We keep getting asked for a heavier pneumatic gripper by machine builders who load lathes and presses. They want an angular one, with two jaws that swing open sideways, driven both ways by air. They buy it as a repeat item and look after it on the machine, so it has to go onto the arms they already have and be greased without taking it off. Plan on about 500 a year.

At 6 bar I need 2,220 N of total grip, measured 24.6 mm out from the jaw pivots, and a 3.7 kg payload held 75.4 mm out (friction 0.2, safety factor 4). It must survive 10 bar. Each jaw opens 15 degrees from parallel, and a full open or close takes no more than 0.2 s. Keep the body within 115 mm wide and 70 mm thick, the whole thing within 200 mm long, 150 mm across with the jaws open, and 2.5 kg. The air is filtered and lubricated. The shops are oily, with fine chips about.

What it has to fit: some arms take two 5/16 in socket head screws across the thickness of the body, 85.7 mm apart, heads sunk on either side. Others use four 1/4-20 threads in the rear face, on 38.1 by 42.9 mm. Hoses are G1/8. Customers' pads bolt to 5/16-18 threads at 24.6 and 75.4 mm from the pivot, and the gripping faces must be 63.5 mm apart when parallel. Some will add two Hall switches later; each needs a seat 8.3 by 41.3 mm and 2.4 mm deep in a broad face.

**Design reasoning**

**What the grip asks of the cylinder**

A total of 2,220 N at 24.6 mm is 27.3 N m on each jaw. At the outer pad hole the same torque gives 2,220 × 24.6 / 75.4 = 724 N, and 724 × 0.2 / 4 carries 3.7 kg, so the payload follows from the grip. Strength is set by 10 bar, not 6. The worst cases are both jaws gripping at 10 bar, and one jaw jammed while it takes the whole piston force.

**An oval bore**

I allow about a quarter of the force for friction in seals, rollers and pivots, so the linkage should give about 3,000 N before losses.

In a body 70 mm thick, a round bore can be 60 mm if 4 mm of wall stays under the switch seats. With a 12.7 mm rod and a 38.1 mm lever it gives 2,510 N before friction, which leaves only 12% for losses. Moving the pivots out to use all 115 mm of width brings that to about 2,950 N. But the stroke grows in proportion, both size limits are used up, and the body's section is a quarter larger.

An oval bore uses the width instead. Two 50.8 mm half circles with centres 26.2 mm apart make it 77 by 50.8 mm. Less the rod, that is 3,231 mm², or 1,939 N at 6 bar. Over a 38.1 mm lever, 1,939 × 38.1 / 24.6 = 3,003 N. The block is then 101.6 by 63.5 mm. Standard round rings still fit: the four-lobed piston ring stretches 2.5% round its oval groove.

**Both arms reach the centre line**

Each jaw is a bell crank with a finger forward and a short arm inward. The arm ends in a fork that straddles a roller on the piston's yoke. With two forks side by side in one plane, each would have to stop short of the centre. The levers would drop to about 33 mm and an eighth of the grip would go. Separate links would add two joints and their play.

So the forks lie one above the other on a single drive pin. Each tongue is 6.2 mm thick and starts 0.2 mm from the middle plane. Both jaws are then the same part, one turned over.

The piston travels 10.9 mm and swings each jaw from 1.1 degrees past parallel to 15.1 degrees open. The lever never falls below 38 mm on the way. Going past parallel means the jaws stall on the work before the piston reaches its stop.

**Forks, rollers and pins at 10 bar**

Each fork takes 1,616 N. In the rear prong, which closes the jaw, the worst section is about 4.3 mm deep and lies 4.7 mm from the roller: 1,616 × 4.7 / (6.2 × 4.3² / 6) gives about 400 MPa. The front prong, 4.0 mm deep, takes 1,679 N in opening, which gives about 440 MPa. The root's curve adds to both. That calls for 42CrMo4 with the arm induction hardened. The fork is ground to 9.55 mm for a 9.5 mm roller, with a wider root as run-out for the wheel.

The rollers are hardened 100Cr6. The 1/4 in drive pin bends with about 1,616 × 6.3 / 25.1 = 405 MPa, so it is a hardened dowel.

At the pivot, the grip at 24.6 mm and the fork force combine to √(2,502² + 1,616²) = 2,980 N. An 11.1 mm hardened pin takes it, with ends of about 7.9 mm in the housing. At their 7.5 mm undercut, 1,490 × 4.75 / 41.4 gives 171 MPa, or 342 MPa with one jaw jammed; hardened 100Cr6 yields above 1,500 MPa.

**Keeping side load off the rod**

When both jaws pull, their sideways forces on the yoke cancel. If one jams fully open, they don't: 3,231 × tan 15.14° = 874 N. The yoke therefore has a thicker tail that runs in a blind channel in each housing half, with 0.1 mm of play a side. At full opening about 12 mm of tail is engaged. With the jaws closed less than 2 mm is engaged, but there the side force is only about 60 N. The drive pin lies ahead of the channels, so at full opening they take 874 × 47 / 33.6 = 1,220 N, about 16 MPa on average, and the rod bushing takes 350 N the other way.

**A housing in two halves**

A one-piece slotted housing would need the pivot pins put in through its broad faces, and the channels cut from inside a 25.4 mm slot. Two like halves can be milled from the open side, with blind pivot holes. The price is alignment. Two dowels locate the lower half on the block, and the pivot pins locate the upper half. Each pin is pressed into the lower half and has 0.08 mm of play in the upper.

Opening at 10 bar pulls the housing forward with 3,358 N, or 840 N on each of four 5/16-18 screws.

**Air, seals and stops**

A closing stroke takes 3,231 mm² × 10.9 mm = 35 cm³. In 0.2 s through a 3.2 mm passage that is 22 m/s, which is modest. The block's port closes the jaws and the cap's port opens them.

The cylinder alone loses its grip with its air. A pilot-operated check valve with a hand vent is therefore to be packed with each gripper, along with a short hose and a tee. It goes into the closing hose, at most 100 mm from the block's port, and a tube from the tee in the opening hose unlocks it. Screwed into the port itself, it could stand out only 150 − 65.5 − 50.8 = 34 mm before the width with the jaws open passed its limit. It isn't in the model or its parts list yet.

The piston stops on the cap's spigot one way and on the bore's floor the other. A raised hub keeps the air passage open at the floor. The rod seal sits ahead of the bushing's bearing land, so the land runs in clean, oiled air. Four magnets in the piston put one under each switch seat, whichever way up the piston goes in.

**Making 500 a year**

That number doesn't repay dies, so everything is cut from bar. Block, cap, housing halves and piston are milled 6061-T6. All but the cap are hardcoated, and the bore is then polished to Ra 0.4. The cap is anodised. The jaws and yoke are milled from 42CrMo4. Rollers and pivot pins are turned from 100Cr6, hardened and ground. The rod is turned C45, ground and hard chromed. The bushing is turned and hardcoated aluminium. Screws, dowels, seals, magnets, retaining rings and the check valve with its fittings are bought.

**Assembly and upkeep**

1. Press the dowels into the block. Load the bushing with its seals, push it in through the bore, and fit its retaining ring from the front.
2. Build yoke, rollers, drive pin and rod, and pass the rod through the bushing.
3. Fit the lower housing half with its screws loose. Slide each jaw over its roller and press in its pivot pin.
4. Lower the upper half onto the pins and tighten all four screws crosswise.
5. Fit the piston from the rear, then its screw and the cap.

Each pivot is greased through a hole in the jaw's heel, and the rollers through the gap beside the yoke. The piston seal is reached by taking off the cap and drawing out the piston. The rod seal needs the jaw end off as well. There are no cables, and the two hoses go to one narrow side.

**Check against the brief**

- Grip, 2,220 N at 6 bar: to be tested. There is 3,003 N before friction, and I expect between 2,260 and 2,750 N after it. If it falls short, the bore must be widened.
- Payload, 3.7 kg at 75.4 mm: to be tested with the grip, as it has no margin of its own.
- 10 bar: to be tested, above all the fork roots and the 3.95 mm wall under the switch seats. One jammed jaw doubles the load on its fork and pivot, which puts the fork at about 870 MPa before the curve's effect. The root's peak stress must be worked out first, and the tongue thickened if the hardened steel can't take it.
- Opening, 15 degrees: 15.1 by geometry. Losing 0.1 mm of stroke uses that up, so to be tested. Before that, the tolerances from bore floor to fork have to be summed and the rod lengthened to cover them.
- 0.2 s: to be tested, with the check valve in the closing hose. The ends have no cushions, so the user must throttle the exhaust.
- Body within 115 by 70 mm: met, 101.6 by 63.5 mm.
- Length within 200 mm: met, 179 mm.
- Width open within 150 mm: met, about 131 mm.
- Mass within 2.5 kg: met by estimate, about 2.2 kg.
- Both bolt patterns, G1/8 ports, pad threads and 63.5 mm between faces: met, with cross holes 85.7 mm apart, rear threads on 38.1 by 42.9 mm and pad threads at 24.6 and 75.4 mm. The mounting faces have no pilot or dowel hole, so an adapter must locate on the body's milled sides.
- Hall switches: seats and magnets are there; switching is to be tested.
- Greasing on the machine: met for pivots and rollers, through 2 mm holes and a 3.5 mm gap. The yoke's channels are greased only at assembly, and need a grease hole if that doesn't last.
- Oil and chips: to be tested. The jaw slot is open and has no wipers; hard surfaces and fresh grease are the only defence. If chips pack the channels, the slot needs covers.
- 500 a year: not shown until the machining hours are worked out. It takes no special tooling for the raw parts.

Two limits go into the user's instructions. With the jaws open the yoke stands 6.8 mm out of the housing, so the work must stay 8 mm clear of its front face. Without air, only the check valve holds the grip, so the gripper must not be run without it. If the valve or one of the cylinder's seals leaks, or the short hose between the valve and the block breaks, a part of up to 3.7 kg could still drop on someone. That stays open: the buyer has yet to say whether anyone can be below the jaws. If so, a closing spring or a guard must be added. Before release, the valve's holding time and the 0.2 s stroke must be tested with it in place. It keeps the piston loaded after the air is shut off, so the instructions also say to support the part and open the vent before anyone reaches between the jaws or takes off the cap.

design.py (build123d, millimetres) builds the pieces and their assembly, and ends with product, the parts list, where each made piece names the folder of its shop programs. Its other words: bodies: what moves as one, the first standing still; joins: how the copies of a body hold; joints: a tree, each at 0 in the pose drawn; flexible: thin and springy; stops: copies that meet at the end of a range; loops: pins that close a linkage; order: each copy with the way it comes from, and how far; show: about six seconds of the product at work; along: threaded on before the wire is fixed; yearly: how many are made in a year; spec: the ratings, loads, sizes and flows of such a product; drives: what moves each axis; tools: tool points with their payload.

FILE: design.py
"""Double-acting pneumatic angular gripper with two jaws, lying on a broad face with the jaws closed.

x runs across the body, y from the jaws to the rear; y = 0 is the cylinder block's front face.
"""
from collections import namedtuple
from math import asin, atan2, cos, degrees, hypot, pi, radians, sin, tan

from build123d import *


IN = 25.4
EDGE = 0.3  # break on outside edges
LEAD = 0.4  # lead-in at pin holes and pilots
SEAL_LEAD, BORE_LEAD, SEAL_LEAD_ANGLE = 1.0, 1.5, 30  # lead-in that a seal passes, and the longer one for the piston's
SEAL_FLARE, BORE_FLARE = (lead * tan(radians(SEAL_LEAD_ANGLE)) for lead in (SEAL_LEAD, BORE_LEAD))

# Threads to ASME B1.1 and ISO 228-1, socket head cap screws to ASME B18.3; all screws take removable thread locker
Thread = namedtuple("Thread", "name d pitch drill")
UNC_1_4 = Thread("1/4-20 UNC", IN / 4, IN / 20, 5.1)
UNC_5_16 = Thread("5/16-18 UNC", 5 / 16 * IN, IN / 18, 6.55)
UNF_5_16 = Thread("5/16-24 UNF", 5 / 16 * IN, IN / 24, 6.9)
G_1_8 = Thread("G1/8", 9.728, IN / 28, 8.8)
Screw = namedtuple("Screw", "thread length head key")
HOUSING_SCREW = Screw(UNC_5_16, 1.25 * IN, 15 / 32 * IN, IN / 4)
CAP_SCREW = Screw(UNC_1_4, 1.125 * IN, 3 / 8 * IN, 3 / 16 * IN)
PISTON_SCREW = CAP_SCREW._replace(length=7 / 8 * IN)  # tightened to 8 N m
CLEAR_5_16, CBORE_5_16, CBORE_5_16_DEPTH = 8.7, 13.5, 8.6
CLEAR_1_4, CBORE_1_4, CBORE_1_4_DEPTH = 6.75, 11.5, 6.6
TAP_ROOM, DRILL_POINT = 3, 118  # drilled beyond a blind thread, and the angle that a drill leaves

# Static seals: AS568 O-rings of 1/16 in cord
CORD, O_GROOVE_W, O_GLAND = 1.78, 2.4, 1.38
CAP_O_RING, BUSHING_O_RING, ROD_O_RING = 63.22, 21.95, 12.42  # bores of sizes 037, 020 and 014

# Hardened dowel pins to ASME B18.8.2, and their fits
DRIVE_PIN_D, DRIVE_PIN_L = IN / 4, 7 / 8 * IN
DOWEL_D, DOWEL_L = 3 / 16 * IN, IN / 2
PIN_OVERSIZE = 0.0002 * IN  # standard series
PRESS, RUN = 0.03, 0.03  # interference of a press fit, play of a running fit
COAT_PLAY = 0.12  # off a shaft, for its coat and that of its bore

# Air ports: G1/8 to ISO 16030; the fitting's ring seals on the spot face, and 6.9 of full thread take its stud of 6 at most
PORT_FACE_D, PORT_FACE_DEPTH, PORT_TAP_DEPTH, PORT_ROOM, PASSAGE_D = 16, 0.3, 9.5, 1.5, 3.2

# Cylinder block
BLOCK_W, BLOCK_T, BLOCK_L = 4 * IN, 2.5 * IN, 54.8
AXIS_Z = BLOCK_T / 2
MOUNT_SPAN, MOUNT_Y = 3.375 * IN, 11.9  # cross holes for 5/16 in socket head screws
SWITCH_W, SWITCH_L, SWITCH_DEPTH, SWITCH_R, SWITCH_SPAN, SWITCH_Y = 8.3, 41.3, 2.4, 1.5, 26.2, 31.3
# The bore is oval because no round one that fits the body gives the rated grip after friction; its hardcoat is polished to Ra 0.4
BORE, BORE_FLAT, BORE_FLOOR_Y = 2 * IN, 26.2, IN  # two half circles, BORE_FLAT apart across the body
SEAT_D = IN  # bushing seat
RECESS_D, RECESS_DEPTH = 1.625 * IN, 18  # room for the yoke's tail and the retaining ring
HOUSING_TAP_DEPTH, CAP_TAP_DEPTH = 17.5, 14.5
DOWEL_SPAN, DOWEL_DEPTH = 2.25 * IN, 7.5  # in the lower housing half only
CLOSE_PORT_Y = 27.1

# Rear cap
CAP_W, CAP_T, CAP_L = 100, 61.9, 23.2
CAP_SCREW_GRID = (MOUNT_SPAN, 1.75 * IN)
FACE_GRID = (1.5 * IN, 1.6875 * IN)  # housing screws in front, 1/4-20 UNC mounting holes behind
REAR_TAP_DEPTH = 12
SPIGOT_D, SPIGOT_L, SPIGOT_LAND = BORE - 0.2, 5.5, 1.5
CAP_GROOVE_D = BORE - 2 * O_GLAND
POCKET_D, POCKET_DEPTH = 1.625 * IN, 22  # clears the piston screw and leads the port's air to the piston

# Jaw housing: two like halves that carry the pivot pins in blind holes, with the block's face as the slot's floor
HOUSING_W, HOUSING_L, HOUSING_T, SLOT = 101.4, IN, 18.4, IN
HOUSING_SCREW_Z = (FACE_GRID[1] - SLOT) / 2
PIVOT_X, PIVOT_Y, PIVOT_DEPTH = 1.5 * IN, -HOUSING_L / 2, 10.5
GUIDE_L, GUIDE_DEPTH, GUIDE_R, GUIDE_PLAY = 19, 4.1, 3.2, 0.2  # channel that takes the yoke's side load off the rod
LABEL_W, LABEL_L, LABEL_T, LABEL_R, LABEL_X = 1.25 * IN, 0.75 * IN, 0.1, 2, 2.9

# Pivot pin: its shoulders space the halves; it is pressed through its jaw into the lower half, and the upper half lifts off it
PIVOT_D, PIVOT_HOLE, PIVOT_END_L = 7 / 16 * IN, 5 / 16 * IN, 9.5
SLIP_PLAY = 0.08  # takes up holes that lie 0.02 off their place in each half
JOURNAL_D, PRESS_END_D, SLIP_END_D = PIVOT_D - RUN, PIVOT_HOLE + PRESS, PIVOT_HOLE - SLIP_PLAY
UNDERCUT_R, UNDERCUT_D = 0.5, 7.5  # run-out for the grinding wheel, whose radius blends into the shoulder

# Pivots, rollers, forks, slot walls and guides are put together with NLGI 2 lithium grease with MoS2, the seals and their tracks with
# cylinder grease. In service a needle nozzle feeds each pivot through the jaw's heel, and the rollers through the gap beside the yoke.
GREASE_HOLE, GREASE_MOUTH, GREASE_GROOVE_R, GREASE_GROOVE_D = 2, 3, 2.5, 10.2

# Jaw, from its pivot
JAW_T, JAW_REACH, JAW_GAP = SLOT - 0.15, 88.1, 2.5 * IN
GRIP_X = JAW_GAP / 2 - PIVOT_X
JAW_TAPER, ROOT_R, TIP_R = 5, 4.8, 0.5
ARM_L, ARM_FRONT, ARM_SLOPE = 23.1, 8.9, 10
TOOL_HOLES = (24.6, JAW_REACH - IN / 2)  # for the user's pads; tapped 5/16-18 UNC right through
HEEL_R, BACK_RELIEF, SHOULDER_R = 12.4, 1.5, 1
TONGUE_L, TONGUE_FRONT, TONGUE_R, TONGUE_CORNER = 42, 5.4, 3.2, 1.2
TONGUE_Z, TONGUE_T = 0.2, 6.2  # beside the middle plane, so that the two tongues pass each other
FORK_OFFSET, FORK_END, FORK_LEAD = 3, 36.5, 0.6  # the roller's centre runs between 38.0 and 38.7
ROLLER_D, ROLLER_L = 9.5, 7.9
FORK_W = ROLLER_D + 0.05
FORK_ROOT_D = FORK_W + 0.2  # wider than the flanks, as a run-out for the grinding wheel

# Yoke, from its drive pin
YOKE_W, YOKE_T, YOKE_NOSE = 23, SLOT - 0.3, 12.3
YOKE_TAIL = 23.5
SHOE_Y, SHOE_T, SHOE_R = 7, 33, 3.2  # the thicker tail, whose flanks run in the housing's channels
GUIDE_W = YOKE_W + GUIDE_PLAY
WINDOW_FRONT, WINDOW_REAR, WINDOW_H, WINDOW_R = 9.9, 12.9, 16, 3.2

# Piston rod, from its shoulder. Its stud takes permanent thread locker and 12 N m: 7.5 kN, over twice the piston's greatest pull
ROD_BORE = IN / 2
ROD_D, ROD_L, ROD_TAP_DEPTH = ROD_BORE - COAT_PLAY, 34.3, 20
STUD_L, STUD_CHAMFER, RELIEF_D, RELIEF_R = 10.4, 0.8, 6.4, 1
RELIEF_L = 2 * RELIEF_R
SOCKET_AF, SOCKET_DEPTH, SOCKET_PILOT, SOCKET_ROOM = 8, 4.5, 8.1, 1.5  # in the piston end, for a 5/16 in hex key to ASME B18.3

# Oval piston, from its front face
PISTON_D, PISTON_L = 50.3, 13
HUB_D, HUB_L = 37, 2  # stops on the bore's floor and leaves the air passage open
MAGNET_D, MAGNET_L, MAGNET_HOLE, MAGNET_HEIGHT = 6, 3, 6.15, 19.4
# One magnet lies under each switch seat, whichever way up the piston goes in
MAGNET_PLACES = [(side * SWITCH_SPAN / 2, row * MAGNET_HEIGHT) for row in (-1, 1) for side in (-row, row)]
CUP_D, CUP_DEPTH, PILOT_DEPTH = 31, 6, 12.5  # the cup passes over the bushing's flange
BOSS_D, BOSS_L = 22, 5
PILOT_GROOVE_Z, PILOT_GROOVE_D = 7.7, ROD_D + 2 * O_GLAND
WEAR_GROOVE_Z, WEAR_GROOVE_W, WEAR_GROOVE_D, WEAR_W, WEAR_T = 3.3, 3.15, 47.6, 3, 1.5
QUAD_GROOVE_Z, QUAD_GROOVE_W, QUAD_GROOVE_D = 7.6, 4.15, 44.75
QUAD_BORE, QUAD_CORD = 59.92, 3.53  # AS568 size 229

# Rod bushing, from its nose
BUSHING_D, BUSHING_NOSE, FLANGE_D, FLANGE_L = SEAT_D - COAT_PLAY, 10.5, 30, 5.5
BUSHING_L = BUSHING_NOSE + FLANGE_L
BUSHING_Y = BORE_FLOOR_Y - BUSHING_NOSE
CLIP_GROOVE_D, CLIP_GROOVE_W, CLIP_T = 0.94 * IN, 0.046 * IN, 0.042 * IN  # ASME B18.27 ring for a 1 in shaft
CLIP_PLAY = 0.15  # lets the ring seat whatever the wall and its coat measure
CLIP_GROOVE_Z = RECESS_DEPTH - BUSHING_Y - CLIP_GROOVE_W - CLIP_PLAY
BUSHING_GROOVE_Z, BUSHING_GROOVE_D = 5.2, SEAT_D - 2 * O_GLAND
# The gland is open at the nose and shut by a washer and a ring; the bearing land lies behind the seal, in clean, oiled air
MOUTH_D, GLAND_CLIP_Z, GLAND_CLIP_D, GLAND_CLIP_W, GLAND_CLIP_T = 20, 1.5, 21, 1.1, 1  # DIN 472 groove for a 20 mm bore
WASHER_BORE, WASHER_D, WASHER_T = 14, MOUTH_D - 0.1, 1  # DIN 988, 14 x 20 x 1
WASHER_Z = GLAND_CLIP_Z + GLAND_CLIP_W
GLAND_Z, GLAND_W, GLAND_D = WASHER_Z + WASHER_T, 4.8, 0.75 * IN
ROD_SEAL_L, BACKUP_T = IN / 8, 1.3

# Travel and force
PISTON_Y = BLOCK_L - SPIGOT_L - PISTON_L
STROKE = PISTON_Y - BORE_FLOOR_Y
ROD_Y = PISTON_Y + PILOT_DEPTH - ROD_L
PIN_Y = ROD_Y - YOKE_TAIL
RATED_BAR, MOST_BAR, STROKE_SECONDS, GRIP_NEWTONS = 6, 10, 0.15, 2220
NEWTONS_A_BAR = (pi / 4 * (BORE**2 - ROD_BORE**2) + BORE * BORE_FLAT) / 10  # closing; opening gives 4% more


def jaw_angle(pin_y):
    """How far a jaw stands open from parallel, in degrees, with the drive pin at pin_y."""
    behind = pin_y - PIVOT_Y
    return degrees(asin(FORK_OFFSET / hypot(PIVOT_X, behind)) - atan2(behind, PIVOT_X))


CLOSED = jaw_angle(PIN_Y)  # 1 degree past parallel, so that the jaws stall on the work
SWING = jaw_angle(PIN_Y - STROKE) - CLOSED  # to 15 degrees open


def facing_front(y):
    return Plane((0, y, 0), x_dir=(1, 0, 0), z_dir=(0, -1, 0))


def facing_rear(y):
    return Plane((0, y, 0), x_dir=(1, 0, 0), z_dir=(0, 1, 0))


def tapped_hole(thread, depth, room=TAP_ROOM):
    """A blind thread and its tap drill, at the current locations."""
    Hole(thread.d / 2, depth)
    Hole(thread.drill / 2, depth + room)


def pin_hole(d, depth):
    """A fitting hole with its lead-in, at the current locations."""
    CounterSinkHole(d / 2, d / 2 + LEAD, depth, 90)


def seal_bore(d, depth):
    """A bore with a lead-in for a seal, at the current locations."""
    CounterSinkHole(d / 2, d / 2 + SEAL_FLARE, depth, 2 * SEAL_LEAD_ANGLE)


def air_port(depth):
    """A port with its spot face and its passage, at the current locations."""
    tapped_hole(G_1_8, PORT_TAP_DEPTH, PORT_ROOM)
    CounterBoreHole(PASSAGE_D / 2, PORT_FACE_D / 2, PORT_FACE_DEPTH, depth)


def band(inner_d, outer_d, z, length, mode=Mode.ADD):
    """A rectangle in the half section of a round piece."""
    with Locations((inner_d / 2, z)):
        Rectangle((outer_d - inner_d) / 2, length, align=Align.MIN, mode=mode)


def corners(sketch, *points):
    """The sketch's vertices at these points."""
    return [sketch.vertices().sort_by_distance((*point, 0))[0] for point in points]


def oval(plane, height):
    """The bore's outline, or one parallel to it."""
    with BuildSketch(plane) as outline:
        SlotCenterToCenter(BORE_FLAT, height)
    return outline.sketch


def make_cylinder_block():
    with BuildPart() as block:
        Box(BLOCK_W, BLOCK_L, BLOCK_T, align=(Align.CENTER, Align.MIN, Align.CENTER))
        chamfer(block.edges(), EDGE)
        with BuildSketch(Plane.XY.offset(BLOCK_T / 2)):  # seats for two Hall switches
            with Locations((0, SWITCH_Y)), GridLocations(SWITCH_SPAN, 0, 2, 1):
                SlotOverall(SWITCH_L, SWITCH_W, rotation=90)
        extrude(amount=-SWITCH_DEPTH, mode=Mode.SUBTRACT)
        fillet(block.edges(Select.LAST).group_by(Axis.Z)[0], SWITCH_R)
        for side in (1, -1):
            with Locations(Plane((0, MOUNT_Y, side * BLOCK_T / 2), x_dir=(1, 0, 0), z_dir=(0, 0, side))):
                with GridLocations(MOUNT_SPAN, 0, 2, 1):
                    CounterBoreHole(CLEAR_5_16 / 2, CBORE_5_16 / 2, CBORE_5_16_DEPTH, BLOCK_T)
        extrude(oval(facing_front(BLOCK_L), BORE), amount=BLOCK_L - BORE_FLOOR_Y, mode=Mode.SUBTRACT)
        extrude(oval(facing_front(BLOCK_L), BORE + 2 * BORE_FLARE), amount=2 * BORE_LEAD, taper=SEAL_LEAD_ANGLE, mode=Mode.SUBTRACT)
        with Locations(facing_rear(BLOCK_L)), GridLocations(*CAP_SCREW_GRID, 2, 2):
            tapped_hole(CAP_SCREW.thread, CAP_TAP_DEPTH)
        with Locations(facing_rear(BORE_FLOOR_Y)):
            seal_bore(SEAT_D, BORE_FLOOR_Y)
        with Locations(facing_front(0)):
            pin_hole(RECESS_D, RECESS_DEPTH)
            with GridLocations(*FACE_GRID, 2, 2):
                tapped_hole(HOUSING_SCREW.thread, HOUSING_TAP_DEPTH)
            with Locations((0, -FACE_GRID[1] / 2)), GridLocations(DOWEL_SPAN, 0, 2, 1):
                pin_hole(DOWEL_D - PRESS, DOWEL_DEPTH)
        with Locations(Plane((BLOCK_W / 2, CLOSE_PORT_Y, 0), z_dir=(1, 0, 0))):  # air to close
            air_port(BLOCK_W / 2)
    return block.part


def make_rear_cap():
    with BuildPart() as cap:
        Box(CAP_W, CAP_L, CAP_T, align=(Align.CENTER, Align.MIN, Align.CENTER))
        chamfer(cap.edges(), EDGE)
        extrude(oval(facing_front(0), SPIGOT_D), amount=SPIGOT_L - SPIGOT_LAND - O_GROOVE_W)
        extrude(oval(facing_front(0), CAP_GROOVE_D), amount=SPIGOT_L)
        extrude(oval(facing_front(SPIGOT_LAND - SPIGOT_L), SPIGOT_D), amount=SPIGOT_LAND)
        chamfer(cap.edges().group_by(Axis.Y)[0], LEAD)
        with Locations(facing_front(-SPIGOT_L)):
            pin_hole(POCKET_D, POCKET_DEPTH)
        with Locations(facing_rear(CAP_L)):
            with GridLocations(*CAP_SCREW_GRID, 2, 2):
                CounterBoreHole(CLEAR_1_4 / 2, CBORE_1_4 / 2, CBORE_1_4_DEPTH, CAP_L)
            with GridLocations(*FACE_GRID, 2, 2):
                tapped_hole(UNC_1_4, REAR_TAP_DEPTH)
        with Locations(Plane((CAP_W / 2, CAP_L / 2, 0), z_dir=(1, 0, 0))):  # air to open
            air_port(CAP_W / 2)
    return cap.part


def guide_outline():
    """The channel for the yoke: blind toward the jaws, with a lead-in at the joint face."""
    side = [(GUIDE_W / 2, -GUIDE_L), (GUIDE_W / 2, -LEAD), (GUIDE_W / 2 + LEAD, 0)]
    with BuildSketch() as guide:
        Polygon(*side, *[(-x, y) for x, y in reversed(side)], align=None)
        fillet(guide.vertices().group_by(Axis.Y)[0], GUIDE_R)
    return guide.sketch


def make_jaw_housing():
    """One half; z = 0 is the wall of the jaw slot."""
    guide = guide_outline()
    with BuildPart() as half:
        Box(HOUSING_W, HOUSING_L, HOUSING_T, align=(Align.CENTER, Align.MAX, Align.MIN))
        chamfer(half.edges(), EDGE)
        extrude(guide, amount=GUIDE_DEPTH, mode=Mode.SUBTRACT)
        with BuildSketch():  # the channel's chamfer
            RectangleRounded(GUIDE_W + 2 * EDGE, 2 * (GUIDE_L + EDGE), GUIDE_R + EDGE)
        extrude(amount=2 * EDGE, taper=45, mode=Mode.SUBTRACT)
        with Locations(Plane((0, PIVOT_Y, 0), x_dir=(1, 0, 0), z_dir=(0, 0, -1))), GridLocations(2 * PIVOT_X, 0, 2, 1):
            pin_hole(PIVOT_HOLE, PIVOT_DEPTH)
        with Locations((0, 0, HOUSING_SCREW_Z)):
            with Locations(facing_front(-HOUSING_L)), GridLocations(FACE_GRID[0], 0, 2, 1):
                CounterBoreHole(CLEAR_5_16 / 2, CBORE_5_16 / 2, CBORE_5_16_DEPTH, HOUSING_L)
            with Locations(facing_rear(0)), GridLocations(DOWEL_SPAN, 0, 2, 1):
                pin_hole(DOWEL_D + RUN, DOWEL_DEPTH)
    return half.part


def jaw_back(x):
    """The point at x on the jaw's rear edge, which falls away from the block."""
    return x, HEEL_R / cos(radians(BACK_RELIEF)) + x * tan(radians(BACK_RELIEF))


def jaw_flank(y):
    """The point at y on the jaw's tapered outer face."""
    return HEEL_R / cos(radians(JAW_TAPER)) + y * tan(radians(JAW_TAPER)), y


HEEL_FROM = jaw_back(-HEEL_R * sin(radians(BACK_RELIEF)))
HEEL_TO = jaw_flank(-HEEL_R * sin(radians(JAW_TAPER)))
JAW_TIP = (jaw_flank(-JAW_REACH), (GRIP_X, -JAW_REACH))
JAW_ROOT = (GRIP_X, -ARM_FRONT - (ARM_L + GRIP_X) * tan(radians(ARM_SLOPE)))


def jaw_outline():
    """Finger, heel and short arm."""
    with BuildSketch() as outline:
        with BuildLine():
            Polyline(HEEL_TO, *JAW_TIP, JAW_ROOT, (-ARM_L, -ARM_FRONT), jaw_back(-ARM_L), HEEL_FROM)
            RadiusArc(HEEL_FROM, HEEL_TO, HEEL_R)
        make_face()
        fillet(corners(outline, JAW_ROOT), ROOT_R)
        fillet(corners(outline, *JAW_TIP), TIP_R)
    return outline.sketch


def tongue_outline(fork_w=FORK_W):
    """The forked end of the short arm, which straddles a roller."""
    end = (jaw_back(-TONGUE_L), (-TONGUE_L, -TONGUE_FRONT))
    with BuildSketch() as tongue:
        Polygon(*end, (-ARM_L, -TONGUE_FRONT), (-ARM_L, -ARM_FRONT), HEEL_FROM, align=None)
        fillet(corners(tongue, (-ARM_L, -TONGUE_FRONT)), TONGUE_R)
        chamfer(corners(tongue, *end), TONGUE_CORNER)
        SlotCenterPoint((-TONGUE_L, FORK_OFFSET), (-FORK_END, FORK_OFFSET), fork_w, mode=Mode.SUBTRACT)
        with Locations((-FORK_END, FORK_OFFSET)):
            Circle(FORK_ROOT_D / 2, mode=Mode.SUBTRACT)
        chamfer(corners(tongue, *[(-TONGUE_L, FORK_OFFSET + side * fork_w / 2) for side in (1, -1)]), FORK_LEAD)
    return tongue.sketch


def make_jaw():
    outline, tongue = jaw_outline(), tongue_outline()
    with BuildPart() as jaw:
        extrude(outline, amount=JAW_T / 2, both=True)
        levels = jaw.edges().group_by(Axis.Z)
        chamfer(levels[0] + levels[-1], EDGE)
        extrude(tongue, amount=TONGUE_Z + TONGUE_T + 2 * SHOULDER_R, both=True)
        with BuildSketch(Plane.XZ):  # a step from each side leaves the tongue
            with Locations((-ARM_L - JAW_T / 2, TONGUE_Z + TONGUE_T / 2)), GridLocations(0, JAW_T + TONGUE_T, 1, 2):
                RectangleRounded(JAW_T, JAW_T, SHOULDER_R)
        extrude(amount=HEEL_R, both=True, mode=Mode.SUBTRACT)
        with Locations(Plane.XY.offset(JAW_T / 2), Plane.YX.offset(JAW_T / 2)):
            pin_hole(PIVOT_D, JAW_T)
        with Locations(*[Plane((GRIP_X, -reach, 0), z_dir=(-1, 0, 0)) for reach in TOOL_HOLES]):
            Hole(UNC_5_16.d / 2, HEEL_R - GRIP_X)
        with Locations(Plane.YZ.offset(HEEL_R)):
            CounterSinkHole(GREASE_HOLE / 2, GREASE_MOUTH / 2, HEEL_R, 90)
    return jaw.part


def make_pivot_pin():
    with BuildPart() as pin:
        with BuildSketch(Plane.XZ) as section:
            band(0, JOURNAL_D, -SLOT / 2, SLOT)
            band(0, SLIP_END_D, SLOT / 2, PIVOT_END_L)
            band(0, PRESS_END_D, -SLOT / 2 - PIVOT_END_L, PIVOT_END_L)
            band(0, UNDERCUT_D + 2 * UNDERCUT_R, -SLOT / 2 - UNDERCUT_R, SLOT + 2 * UNDERCUT_R)
            for side, end_d in ((1, SLIP_END_D), (-1, PRESS_END_D)):
                with Locations((UNDERCUT_D, side * (SLOT / 2 + UNDERCUT_R))):
                    SlotOverall(UNDERCUT_D, 2 * UNDERCUT_R, mode=Mode.SUBTRACT)
                chamfer(corners(section, (end_d / 2, side * (SLOT / 2 + PIVOT_END_L)), (JOURNAL_D / 2, side * SLOT / 2)), LEAD)
            with Locations((GREASE_GROOVE_D / 2 + GREASE_GROOVE_R, 0)):
                Circle(GREASE_GROOVE_R, mode=Mode.SUBTRACT)
        revolve(axis=Axis.Z)
    return pin.part


def yoke_outline():
    """Nose and shoe, seen from the side."""
    with BuildSketch() as outline:
        with Locations((SHOE_Y, 0)):
            Rectangle(YOKE_NOSE + SHOE_Y, YOKE_T, align=(Align.MAX, Align.CENTER))
            Rectangle(YOKE_TAIL - SHOE_Y, SHOE_T, align=(Align.MIN, Align.CENTER))
        nose, step, tail = (group.sort_by(Axis.Y) for group in outline.vertices().group_by(Axis.X))
        chamfer([*nose, step[0], step[-1], *tail], EDGE)
        fillet(corners(outline, (SHOE_Y, YOKE_T / 2), (SHOE_Y, -YOKE_T / 2)), SHOE_R)
    return Plane.YZ * outline.sketch


def make_yoke():
    outline = yoke_outline()
    with BuildPart() as yoke:
        extrude(outline, amount=YOKE_W / 2, both=True)
        with BuildSketch(Plane.YZ):  # window for the two forks
            with Locations(((WINDOW_REAR - WINDOW_FRONT) / 2, 0)):
                RectangleRounded(WINDOW_FRONT + WINDOW_REAR, WINDOW_H, WINDOW_R)
        extrude(amount=YOKE_W, both=True, mode=Mode.SUBTRACT)
        sides = yoke.edges().group_by(Axis.X)
        chamfer(sides[0] + sides[-1], EDGE)
        with Locations(Plane.XY.offset(YOKE_T / 2)):
            pin_hole(DRIVE_PIN_D - PRESS, YOKE_T)
        with Locations(facing_rear(YOKE_TAIL)):
            Hole(UNF_5_16.d / 2, YOKE_TAIL)
    return yoke.part


def make_roller():
    with BuildPart() as roller:
        with BuildSketch(Plane.XZ) as section:
            band(DRIVE_PIN_D + RUN, ROLLER_D, 0, ROLLER_L)
            chamfer(section.vertices(), EDGE)
        revolve(axis=Axis.Z)
    return roller.part


def make_piston_rod():
    pilot, floor = SOCKET_PILOT / 2, ROD_L - SOCKET_DEPTH - SOCKET_ROOM
    with BuildPart() as rod:
        with BuildSketch(Plane.XZ) as section:
            Polygon((0, 0), (ROD_D / 2, 0), (ROD_D / 2, ROD_L - SEAL_LEAD), (ROD_D / 2 - SEAL_FLARE, ROD_L), (0, ROD_L), align=None)
            band(0, RELIEF_D + 2 * RELIEF_R, -RELIEF_R, RELIEF_R)
            band(0, UNF_5_16.d, -STUD_L, STUD_L)
            with Locations((RELIEF_D / 2 + RELIEF_R, -RELIEF_R)):
                Circle(RELIEF_R, mode=Mode.SUBTRACT)
            chamfer(corners(section, (UNF_5_16.d / 2, -STUD_L)), STUD_CHAMFER)
            chamfer(corners(section, (ROD_D / 2, 0)), EDGE)
            Polygon((0, ROD_L), (0, floor - pilot / tan(radians(DRILL_POINT / 2))), (pilot, floor), (pilot, ROD_L - EDGE),
                    (pilot + EDGE, ROD_L), align=None, mode=Mode.SUBTRACT)
        revolve(axis=Axis.Z)
        with Locations((0, 0, ROD_L)):
            tapped_hole(PISTON_SCREW.thread, ROD_TAP_DEPTH)
        with BuildSketch(Plane.XY.offset(ROD_L)):
            RegularPolygon(SOCKET_AF / 2, 6, major_radius=False)
        extrude(amount=-SOCKET_DEPTH, mode=Mode.SUBTRACT)
    return rod.part


def make_piston():
    lands = ((HUB_L, WEAR_GROOVE_Z), (WEAR_GROOVE_Z + WEAR_GROOVE_W, QUAD_GROOVE_Z), (QUAD_GROOVE_Z + QUAD_GROOVE_W, PISTON_L))
    with BuildPart() as piston:
        extrude(oval(Plane.XY.offset(HUB_L), QUAD_GROOVE_D), amount=PISTON_L - HUB_L)
        extrude(oval(Plane.XY.offset(WEAR_GROOVE_Z), WEAR_GROOVE_D), amount=WEAR_GROOVE_W)
        for start, end in lands:
            extrude(oval(Plane.XY.offset(start), PISTON_D), amount=end - start)
        levels = piston.edges().group_by(Axis.Z)
        chamfer(levels[0] + levels[-1], EDGE)
        with BuildSketch(Plane.XZ) as hubs:
            band(0, HUB_D, 0, HUB_L)
            band(0, BOSS_D, PISTON_L, BOSS_L)
            chamfer(corners(hubs, (HUB_D / 2, 0), (BOSS_D / 2, PISTON_L + BOSS_L)), LEAD)
        revolve(axis=Axis.Z)
        with BuildSketch(Plane.XZ):
            band(0, PILOT_GROOVE_D, PILOT_GROOVE_Z, O_GROOVE_W)
            band(0, CLEAR_1_4, 0, PISTON_L + BOSS_L)
            for bore, mouth, floor in ((CUP_D, 0, CUP_DEPTH), (ROD_BORE, CUP_DEPTH, PILOT_DEPTH)):
                Polygon((0, mouth), (bore / 2 + LEAD, mouth), (bore / 2, mouth + LEAD), (bore / 2, floor), (0, floor), align=None)
        revolve(axis=Axis.Z, mode=Mode.SUBTRACT)
        with Locations(*[(x, y, HUB_L) for x, y in MAGNET_PLACES]):
            Hole(MAGNET_HOLE / 2, MAGNET_L)
    return piston.part


def bushing_bore():
    """Diameters and depths from the nose: mouth, seal lead-in, gland and bearing land."""
    floor = GLAND_Z + GLAND_W
    return [(MOUTH_D + 2 * EDGE, 0), (MOUTH_D, EDGE), (MOUTH_D, GLAND_Z), (GLAND_D, GLAND_Z + SEAL_LEAD), (GLAND_D, floor),
            (ROD_BORE + 2 * EDGE, floor), (ROD_BORE, floor + EDGE)]


def make_rod_bushing():
    with BuildPart() as bushing:
        with BuildSketch(Plane.XZ) as section:
            band(ROD_BORE, BUSHING_D, 0, BUSHING_NOSE)
            band(ROD_BORE, FLANGE_D, BUSHING_NOSE, FLANGE_L)
            ends = section.vertices().group_by(Axis.Y)
            chamfer(ends[0] + ends[-1], LEAD)
            band(CLIP_GROOVE_D, SEAT_D, CLIP_GROOVE_Z, CLIP_GROOVE_W, Mode.SUBTRACT)
            band(BUSHING_GROOVE_D, SEAT_D, BUSHING_GROOVE_Z, O_GROOVE_W, Mode.SUBTRACT)
            Polygon((0, 0), *[(d / 2, z) for d, z in bushing_bore()], (0, BUSHING_L), align=None, mode=Mode.SUBTRACT)
            band(0, GLAND_CLIP_D, GLAND_CLIP_Z, GLAND_CLIP_W, Mode.SUBTRACT)
        revolve(axis=Axis.Z)
    return bushing.part


def make_screw(size):
    """The origin is under the head, and the shank points to -z."""
    d, mouth = size.thread.d, 0.6 * size.key
    with BuildPart() as screw:
        with BuildSketch(Plane.XZ) as section:
            band(0, size.head, 0, d)
            band(0, d, -size.length, size.length)
            chamfer(corners(section, (d / 2, -size.length)), d / 10)
            fillet(corners(section, (size.head / 2, d)), d / 10)
            Polygon((0, d), (0, d - mouth / 2), (mouth, d), align=None, mode=Mode.SUBTRACT)  # the socket's countersink
        revolve(axis=Axis.Z)
        with BuildSketch(Plane.XY.offset(d)):
            RegularPolygon(size.key / 2, 6, major_radius=False)
        extrude(amount=-0.6 * d, mode=Mode.SUBTRACT)
    return screw.part


def make_pin(d, length):
    with BuildPart() as pin:
        Cylinder((d + PIN_OVERSIZE) / 2, length)
        chamfer(pin.edges().filter_by(GeomType.CIRCLE), LEAD)
    return pin.part


def make_o_ring(bore):
    with BuildPart() as ring:
        Torus((bore + CORD) / 2, CORD / 2)
    return ring.part


def round_oval(section):
    """A ring as it lies in an oval groove; the section's x is measured from the bore's middle plane."""
    with BuildPart() as ring:
        for side in (1, -1):
            centre = (side * BORE_FLAT / 2, 0, 0)
            face = Plane(centre, x_dir=(0, side, 0), z_dir=(side, 0, 0)) * section
            extrude(face, amount=BORE_FLAT, dir=(-side, 0, 0))
            revolve(face, Axis(centre, (0, 0, -1)), 180)
    return ring.part


def make_cap_o_ring():
    """Its section is drawn free, before the squeeze."""
    with BuildSketch() as section:
        with Locations(((CAP_GROOVE_D + BORE) / 4, 0)):
            Circle(CORD / 2)
    return round_oval(section.sketch)


def make_piston_seal():
    """Four-lobed ring; its section is drawn free, before the squeeze."""
    lobe, waist = 0.4 * QUAD_CORD, 0.75 * QUAD_CORD
    with BuildSketch() as section:
        with Locations(((QUAD_GROOVE_D + BORE) / 4, 0)):
            Rectangle(waist, waist)
            with GridLocations(QUAD_CORD - lobe, QUAD_CORD - lobe, 2, 2):
                Circle(lobe / 2)
    return round_oval(section.sketch)


def make_rod_seal():
    """Block V-ring in its free shape; the lips point to +z, toward the pressure."""
    inner, outer, flare, lip = ROD_BORE / 2, GLAND_D / 2, 0.3, 0.9
    with BuildPart() as seal:
        with BuildSketch(Plane.XZ):
            Polygon((inner, 0), (outer, 0), (outer + flare, ROD_SEAL_L), (outer + flare - lip, ROD_SEAL_L),
                    ((inner + outer) / 2, ROD_SEAL_L / 2), (inner - flare + lip, ROD_SEAL_L), (inner - flare, ROD_SEAL_L), align=None)
        revolve(axis=Axis.Z)
    return seal.part


def make_wear_ring():
    gap = 3
    with BuildPart() as ring:
        with BuildSketch():
            SlotCenterToCenter(BORE_FLAT, WEAR_GROOVE_D + 2 * WEAR_T)
            SlotCenterToCenter(BORE_FLAT, WEAR_GROOVE_D, mode=Mode.SUBTRACT)
            Rectangle(gap, BORE, align=(Align.CENTER, Align.MAX), mode=Mode.SUBTRACT)
        extrude(amount=WEAR_W)
    return ring.part


def make_back_up_ring():
    gap = 0.3
    with BuildPart() as ring:
        with BuildSketch():
            Circle(GLAND_D / 2)
            Circle(ROD_BORE / 2, mode=Mode.SUBTRACT)
            Rectangle(GLAND_D, gap, align=(Align.MAX, Align.CENTER), mode=Mode.SUBTRACT)
        extrude(amount=BACKUP_T)
    return ring.part


def make_magnet():
    with BuildPart() as magnet:
        Cylinder(MAGNET_D / 2, MAGNET_L, align=(Align.CENTER, Align.CENTER, Align.MIN))
    return magnet.part


def make_retaining_ring():
    width, eccentric, lug, eye, gap = 2.3, 0.65, 4.2, 2, 1.6
    with BuildPart() as ring:
        with BuildSketch():
            with Locations((0, -eccentric)):
                Circle(CLIP_GROOVE_D / 2 + width)
            with Locations((0, (CLIP_GROOVE_D + lug) / 2 - eccentric / 2)), GridLocations(lug + gap / 2, 0, 2, 1):
                Circle(lug / 2)
                Circle(eye / 2, mode=Mode.SUBTRACT)
            Circle(CLIP_GROOVE_D / 2, mode=Mode.SUBTRACT)
            Rectangle(gap, CLIP_GROOVE_D, align=(Align.CENTER, Align.MIN), mode=Mode.SUBTRACT)
        extrude(amount=CLIP_T)
    return ring.part


def make_gland_washer():
    with BuildPart() as washer:
        with BuildSketch(Plane.XZ):
            band(WASHER_BORE, WASHER_D, 0, WASHER_T)
        revolve(axis=Axis.Z)
    return washer.part


def make_gland_ring():
    """Inverted internal retaining ring: no lugs stand in toward the rod."""
    width, eye, gap = 2.6, 1.3, 5
    with BuildPart() as ring:
        with BuildSketch():
            Circle(GLAND_CLIP_D / 2)
            Circle(GLAND_CLIP_D / 2 - width, mode=Mode.SUBTRACT)
            Rectangle(gap, GLAND_CLIP_D, align=(Align.CENTER, Align.MIN), mode=Mode.SUBTRACT)
            with PolarLocations((GLAND_CLIP_D - width) / 2, 2, start_angle=65, angular_range=50, endpoint=True):
                Circle(eye / 2, mode=Mode.SUBTRACT)
        extrude(amount=GLAND_CLIP_T)
    return ring.part


def make_label():
    with BuildPart() as label:
        with BuildSketch():
            RectangleRounded(LABEL_W, LABEL_L, LABEL_R)
        extrude(amount=LABEL_T)
    return label.part


CENTRE = Location((0, 0, AXIS_Z))
BOTH_WAYS = (CENTRE, CENTRE * Rot(0, 180, 0))  # as drawn, and turned over about the cylinder's axis
AT_PIVOT = Location((PIVOT_X, PIVOT_Y, 0), (0, 0, CLOSED))


def on_axis(y):
    """The place of a round piece on the cylinder's axis, its z pointing to the rear."""
    return CENTRE * facing_rear(y).location


def four(plane, grid):
    return [CENTRE * plane.location * place for place in GridLocations(*grid, 2, 2)]


def on_jaw(side, reach):
    """A point on the gripping face of the right (0) or left (1) jaw."""
    return list((BOTH_WAYS[side] * AT_PIVOT * Pos(GRIP_X, -reach, 0)).position)


def thread_at(thread, start, way, length, male=False):
    return {"male": male, "d": thread.d, "pitch": thread.pitch, "from": list(start), "to": list(Vector(start) + Vector(way) * length)}


def bought_screw(size, inches):
    return {"bought": f"socket head cap screw {size.thread.name} x {inches} in, ASME B18.3", "material": "alloy steel 42CrMo4",
            "finish": "blackened steel", "threads": [thread_at(size.thread, (0, 0, 0), (0, 0, -1), size.length, male=True)]}


def bought_pin(inches):
    return {"bought": f"hardened ground dowel pin {inches} in, ASME B18.8.2", "material": "bearing steel 100Cr6", "finish": "steel"}


def bought_o_ring(bore):
    return {"bought": f"ORING {bore}x{CORD}", "material": "rubber NBR"}

if __name__ == "__main__":
    housing, jaw, roller = make_jaw_housing(), make_jaw(), make_roller()
    pivot_pin, dowel, magnet = make_pivot_pin(), make_pin(DOWEL_D, DOWEL_L), make_magnet()
    housing_screw, cap_screw = make_screw(HOUSING_SCREW), make_screw(CAP_SCREW)
    assembly = Compound(children=[
        CENTRE * make_cylinder_block(),  # Cylinder block-1
        CENTRE * Pos(0, BLOCK_L, 0) * make_rear_cap(),  # Rear cap-1
        *[way * Pos(0, 0, SLOT / 2) * housing for way in BOTH_WAYS],  # Jaw housing
        *[way * AT_PIVOT * jaw for way in BOTH_WAYS],  # Jaw
        *[CENTRE * Pos(side * PIVOT_X, PIVOT_Y) * pivot_pin for side in (1, -1)],  # Pivot pin
        CENTRE * Pos(0, PIN_Y, 0) * make_yoke(),  # Yoke-1
        CENTRE * Pos(0, PIN_Y, 0) * make_pin(DRIVE_PIN_D, DRIVE_PIN_L),  # Drive pin-1
        *[way * Pos(0, PIN_Y, (WINDOW_H / 2 - ROLLER_L) / 2) * roller for way in BOTH_WAYS],  # Roller
        on_axis(ROD_Y) * make_piston_rod(),  # Piston rod-1
        on_axis(PISTON_Y) * make_piston(),  # Piston-1
        *[on_axis(PISTON_Y + HUB_L) * Pos(*place) * magnet for place in MAGNET_PLACES],  # Magnet
        on_axis(PISTON_Y + WEAR_GROOVE_Z + (WEAR_GROOVE_W - WEAR_W) / 2) * make_wear_ring(),  # Wear ring-1
        on_axis(PISTON_Y + QUAD_GROOVE_Z + QUAD_GROOVE_W / 2) * make_piston_seal(),  # Piston seal-1
        on_axis(PISTON_Y + PILOT_GROOVE_Z + O_GROOVE_W / 2) * make_o_ring(ROD_O_RING),  # Rod O-ring-1
        on_axis(PISTON_Y + PISTON_L + BOSS_L) * make_screw(PISTON_SCREW),  # Piston screw-1
        on_axis(BUSHING_Y) * make_rod_bushing(),  # Rod bushing-1
        on_axis(BUSHING_Y + WASHER_Z - GLAND_CLIP_T) * make_gland_ring(),  # Gland ring-1
        on_axis(BUSHING_Y + WASHER_Z) * make_gland_washer(),  # Gland washer-1
        on_axis(BUSHING_Y + GLAND_Z) * make_back_up_ring(),  # Back-up ring-1
        on_axis(BUSHING_Y + GLAND_Z + BACKUP_T) * make_rod_seal(),  # Rod seal-1
        on_axis(BUSHING_Y + BUSHING_GROOVE_Z + O_GROOVE_W / 2) * make_o_ring(BUSHING_O_RING),  # Bushing O-ring-1
        on_axis(BUSHING_Y + CLIP_GROOVE_Z + (CLIP_GROOVE_W - CLIP_T) / 2) * make_retaining_ring(),  # Retaining ring-1
        on_axis(BLOCK_L - SPIGOT_L + SPIGOT_LAND + O_GROOVE_W / 2) * make_cap_o_ring(),  # Cap O-ring-1
        *[on_axis(0) * Pos(side * DOWEL_SPAN / 2, FACE_GRID[1] / 2) * dowel for side in (1, -1)],  # Dowel
        *[place * housing_screw for place in four(facing_front(CBORE_5_16_DEPTH - HOUSING_L), FACE_GRID)],  # Housing screw
        *[place * cap_screw for place in four(facing_rear(BLOCK_L + CAP_L - CBORE_1_4_DEPTH), CAP_SCREW_GRID)],  # Cap screw
        CENTRE * Pos(LABEL_X, -HOUSING_L / 2, SLOT / 2 + HOUSING_T) * make_label(),  # Label-1
    ])

ALUMINIUM, ALLOY_STEEL = "aluminium 6061-T6", "alloy steel 42CrMo4"
HARDCOAT, BLACK_ANODISED, BLACKENED = "#2e2b27 hard anodised aluminium", "#111114 anodised aluminium", "#232224 blackened steel"
BLACK_HARDCOAT = "#111114 hard anodised aluminium"
FRONT, REAR, RIGHT, LEFT, ABOVE, BELOW = [0, -1, 0], [0, 1, 0], [1, 0, 0], [-1, 0, 0], [0, 0, 1], [0, 0, -1]
DRIVE_PIN_AT = [0, PIN_Y, AXIS_Z]
RIGHT_FORK, LEFT_FORK = ([side * cos(radians(CLOSED)), sin(radians(CLOSED)), 0] for side in (1, -1))
DOWELS, PIVOT_PINS = ([f"{name}-1", f"{name}-2"] for name in ("Dowel", "Pivot pin"))
LOWER_SCREWS, UPPER_SCREWS = ["Housing screw-1", "Housing screw-3"], ["Housing screw-2", "Housing screw-4"]
CAP_SCREWS, MAGNETS = ([f"{name}-{n}" for n in (1, 2, 3, 4)] for name in ("Cap screw", "Magnet"))
OPEN_PORT_Y = BLOCK_L + CAP_L / 2

product = {
    "name": "Pneumatic angular two-jaw gripper",
    "yearly": 500,
    "pieces": {
        "Cylinder block": {"folder": "cylinder_block", "material": ALUMINIUM, "finish": HARDCOAT},
        "Rear cap": {"folder": "rear_cap", "material": ALUMINIUM, "finish": BLACK_ANODISED},
        "Jaw housing": {"folder": "jaw_housing", "material": ALUMINIUM, "finish": BLACK_HARDCOAT},
        "Jaw": {"folder": "jaw", "material": ALLOY_STEEL, "finish": BLACKENED},
        "Yoke": {"folder": "yoke", "material": ALLOY_STEEL, "finish": BLACKENED,
                 "threads": [thread_at(UNF_5_16, (0, YOKE_TAIL, 0), FRONT, YOKE_TAIL - WINDOW_REAR)]},
        "Roller": {"folder": "roller", "material": "bearing steel 100Cr6", "finish": "steel"},
        "Piston rod": {"folder": "piston_rod", "material": "steel C45", "finish": "chrome",
                       "threads": [thread_at(UNF_5_16, (0, 0, -RELIEF_L), BELOW, STUD_L - RELIEF_L, male=True)]},
        "Piston": {"folder": "piston", "material": ALUMINIUM, "finish": HARDCOAT},
        "Rod bushing": {"folder": "rod_bushing", "material": ALUMINIUM, "finish": HARDCOAT},
        "Pivot pin": {"folder": "pivot_pin", "material": "bearing steel 100Cr6", "finish": "steel"},
        "Drive pin": bought_pin("1/4 x 7/8"),
        "Dowel": bought_pin("3/16 x 1/2"),
        "Housing screw": bought_screw(HOUSING_SCREW, "1 1/4"),
        "Cap screw": bought_screw(CAP_SCREW, "1 1/8"),
        "Piston screw": bought_screw(PISTON_SCREW, "7/8"),
        "Piston seal": {"bought": f"four-lobed X-ring seal AS568-229, {QUAD_BORE} x {QUAD_CORD}, NBR 70", "material": "rubber NBR", "finish": "black rubber"},
        "Rod seal": {"bought": "block V lip seal 1/2 x 3/4 x 1/8 in, NBR 80", "material": "rubber NBR", "finish": "black rubber"},
        "Back-up ring": {"bought": "split PTFE back-up ring 1/2 x 3/4 in", "material": "PTFE", "finish": "white plastic", "flexible": True},
        "Wear ring": {"bought": "PTFE guide strip 3 x 1.5, cut to length", "material": "PTFE", "finish": "brown plastic", "flexible": True},
        "Magnet": {"bought": f"MAGNET {MAGNET_D}x{MAGNET_L}"},
        "Retaining ring": {"bought": "external retaining ring (circlip) for a 1 in shaft, ASME B18.27", "material": "spring steel",
                           "finish": "blackened steel", "flexible": True},
        "Gland washer": {"bought": "shim washer DIN 988 14 x 20 x 1", "material": "steel DC01", "finish": "steel"},
        "Gland ring": {"bought": "inverted internal retaining ring (circlip) JV 20, for a DIN 472 groove", "material": "spring steel",
                       "finish": "blackened steel", "flexible": True},
        "Cap O-ring": {"bought": f"O-ring AS568-037, {CAP_O_RING} x {CORD}, NBR 70", "material": "rubber NBR", "finish": "black rubber"},
        "Bushing O-ring": bought_o_ring(BUSHING_O_RING),
        "Rod O-ring": bought_o_ring(ROD_O_RING),
        "Label": {"bought": "self-adhesive polyester label 1 1/4 x 3/4 in", "material": "PET", "finish": "#b4b6b8 plastic"},
    },
    "bodies": {
        "body": ["Cylinder block-1"],
        "piston": ["Piston-1", *MAGNETS, "Wear ring-1", "Piston seal-1", "Rod O-ring-1", "Piston screw-1", "Piston rod-1", "Yoke-1", "Drive pin-1"],
        "right jaw": ["Jaw-1"],
        "left jaw": ["Jaw-2"],
        "right roller": ["Roller-1"],
        "left roller": ["Roller-2"],
    },
    "joins": [
        *[[name, "Cylinder block-1", "press"] for name in DOWELS],
        *[[name, "Jaw housing-2", "press"] for name in PIVOT_PINS],
        ["Drive pin-1", "Yoke-1", "press"],
        *[[name, "Piston-1", "glue"] for name in MAGNETS],
        ["Retaining ring-1", "Rod bushing-1", "snap"],  # spread with pliers, it springs into the groove and grips its floor
        ["Gland ring-1", "Rod bushing-1", "snap"],
        ["Label-1", "Jaw housing-1", "glue"],
    ],
    "joints": [
        {"name": "piston", "type": "slide", "on": "body", "moves": "piston", "at": [0, BORE_FLOOR_Y, AXIS_Z], "axis": FRONT, "range": [0, STROKE]},
        {"name": "right jaw", "type": "hinge", "on": "body", "moves": "right jaw", "at": [PIVOT_X, PIVOT_Y, AXIS_Z], "axis": ABOVE, "range": [0, SWING]},
        {"name": "left jaw", "type": "hinge", "on": "body", "moves": "left jaw", "at": [-PIVOT_X, PIVOT_Y, AXIS_Z], "axis": BELOW, "range": [0, SWING]},
        {"name": "right roller", "type": "hinge", "on": "piston", "moves": "right roller", "at": DRIVE_PIN_AT, "axis": ABOVE},
        {"name": "left roller", "type": "hinge", "on": "piston", "moves": "left roller", "at": DRIVE_PIN_AT, "axis": BELOW},
    ],
    "stops": [
        {"joint": "piston", "at": 0, "between": ["Piston-1", "Rear cap-1"]},
        {"joint": "piston", "at": STROKE, "between": ["Piston-1", "Cylinder block-1"]},
    ],
    "loops": [
        {"between": ["right jaw", "right roller"], "type": "slot", "at": DRIVE_PIN_AT, "axis": ABOVE, "along": RIGHT_FORK},
        {"between": ["left jaw", "left roller"], "type": "slot", "at": DRIVE_PIN_AT, "axis": ABOVE, "along": LEFT_FORK},
    ],
    # The speed is an estimate: the user's exhaust throttles set it. Without air nothing holds the jaws.
    # Supply: lubricated air at 1.7 to 10 bar from the user's 5/2 valve; the block's port closes, the cap's opens. Nothing is electric.
    "drives": [{"joint": "piston", "by": ["Cylinder block-1", "Piston-1"], "rated": int(RATED_BAR * NEWTONS_A_BAR),
                "peak": int(MOST_BAR * NEWTONS_A_BAR), "speed": round(STROKE / STROKE_SECONDS), "brake": False}],
    # With the jaws open the yoke stands 6.8 out of the housing: the work keeps 8 clear of the housing's front face.
    "tools": [{"on": "Jaw-1", "at": on_jaw(0, TOOL_HOLES[1]), "payload_kg": 3.7}],
    "order": [
        {"put": ["Cylinder block-1"]},
        {"put": DOWELS, "from": FRONT, "travel": 15},
        {"group": "gland", "steps": [
            {"put": ["Rod bushing-1"]},
            {"put": ["Rod seal-1"], "from": FRONT, "travel": 15},
            {"put": ["Back-up ring-1"], "from": FRONT, "travel": 15},
            {"put": ["Gland washer-1"], "from": FRONT, "travel": 15},
            {"put": ["Gland ring-1"], "from": FRONT, "travel": 15},
            {"put": ["Bushing O-ring-1"], "from": FRONT, "travel": 15},
        ]},
        {"put": ["@gland"], "from": REAR, "travel": 50},
        {"put": ["Retaining ring-1"], "from": FRONT, "travel": 25},
        {"group": "linkage", "steps": [
            {"put": ["Yoke-1"]},
            {"put": ["Roller-2"], "from": LEFT, "travel": 25},
            {"put": ["Roller-1"], "from": RIGHT, "travel": 25},
            {"put": ["Drive pin-1"], "from": ABOVE, "travel": 30},
            {"put": ["Piston rod-1"], "from": REAR, "travel": 15},
        ]},
        {"put": ["@linkage"], "from": FRONT, "travel": 80},
        {"put": ["Jaw housing-2"], "from": FRONT, "travel": 30},
        {"put": LOWER_SCREWS, "from": FRONT, "travel": 45},  # left half a turn loose
        {"put": ["Jaw-1"], "from": RIGHT_FORK, "travel": 60},
        {"put": ["Pivot pin-1"], "from": ABOVE, "travel": 60},  # each jaw is pinned before it is let go, with the lower half on the anvil
        {"put": ["Jaw-2"], "from": LEFT_FORK, "travel": 60},
        {"put": ["Pivot pin-2"], "from": ABOVE, "travel": 60},
        {"put": ["Jaw housing-1"], "from": ABOVE, "travel": 30},
        {"put": UPPER_SCREWS, "from": FRONT, "travel": 125},  # then all four are tightened crosswise
        {"group": "piston set", "steps": [
            {"put": ["Piston-1"]},
            {"put": ["Rod O-ring-1"], "from": FRONT, "travel": 20},
            {"put": ["Piston seal-1"], "from": REAR, "travel": 20},
            {"put": ["Wear ring-1"], "from": FRONT, "travel": 15},
            {"put": MAGNETS, "from": FRONT, "travel": 10},
        ]},
        {"put": ["@piston set"], "from": REAR, "travel": 30},
        {"put": ["Piston screw-1"], "from": REAR, "travel": 25},
        {"group": "cap set", "steps": [
            {"put": ["Rear cap-1"]},
            {"put": ["Cap O-ring-1"], "from": FRONT, "travel": 10},
        ]},
        {"put": ["@cap set"], "from": REAR, "travel": 25},
        {"put": CAP_SCREWS, "from": REAR, "travel": 45},
        {"put": ["Label-1"], "from": ABOVE, "travel": 10},
    ],
    "show": [
        {"move": {"piston": STROKE}, "seconds": 1.5},
        {"move": {"piston": 0}, "seconds": 1.5},
        {"move": {"piston": STROKE}, "seconds": 0.7},
        {"move": {"piston": STROKE / 3}, "seconds": 0.8},
        {"move": {"piston": STROKE}, "seconds": 0.7},
        {"move": {"piston": 0}, "seconds": 0.8},
    ],
    "spec": {
        "grams": 2200,
        "size": [102, 180, None],
        "mates": [["Cylinder block-1", G_1_8.name], ["Rear cap-1", G_1_8.name], ["Rear cap-1", "1/4-20"], ["Jaw-1", "5/16-18"], ["Jaw-2", "5/16-18"]],
        "work": [{"drive": "piston", "by": "fluid", "out": out, "travel": 15, "newtons": GRIP_NEWTONS / 2 * TOOL_HOLES[0],
                  "rated": int(RATED_BAR * NEWTONS_A_BAR / 2)} for out in ("right jaw", "left jaw")],  # each jaw takes half of the piston's pull
        "loads": [
            {"in": "Cylinder block-1", "bar": MOST_BAR},
            {"in": "Rear cap-1", "bar": MOST_BAR},
            *[{"on": f"Jaw-{side + 1}", "newtons": round(MOST_BAR * NEWTONS_A_BAR / 2 * PIVOT_X / TOOL_HOLES[1]), "way": way,
               "at": on_jaw(side, TOOL_HOLES[1])} for side, way in enumerate((RIGHT, LEFT))],
        ],
        "flows": [
            {"of": "air", "bar": MOST_BAR, "in": [BLOCK_W / 2 - 1, CLOSE_PORT_Y, AXIS_Z], "out": [-BORE / 2, BORE_FLOOR_Y + STROKE / 2, AXIS_Z], "bore": 3},
            {"of": "air", "bar": MOST_BAR, "in": [CAP_W / 2 - 1, OPEN_PORT_Y, AXIS_Z], "out": [0, OPEN_PORT_Y, AXIS_Z], "bore": 3},
        ],
    },
}
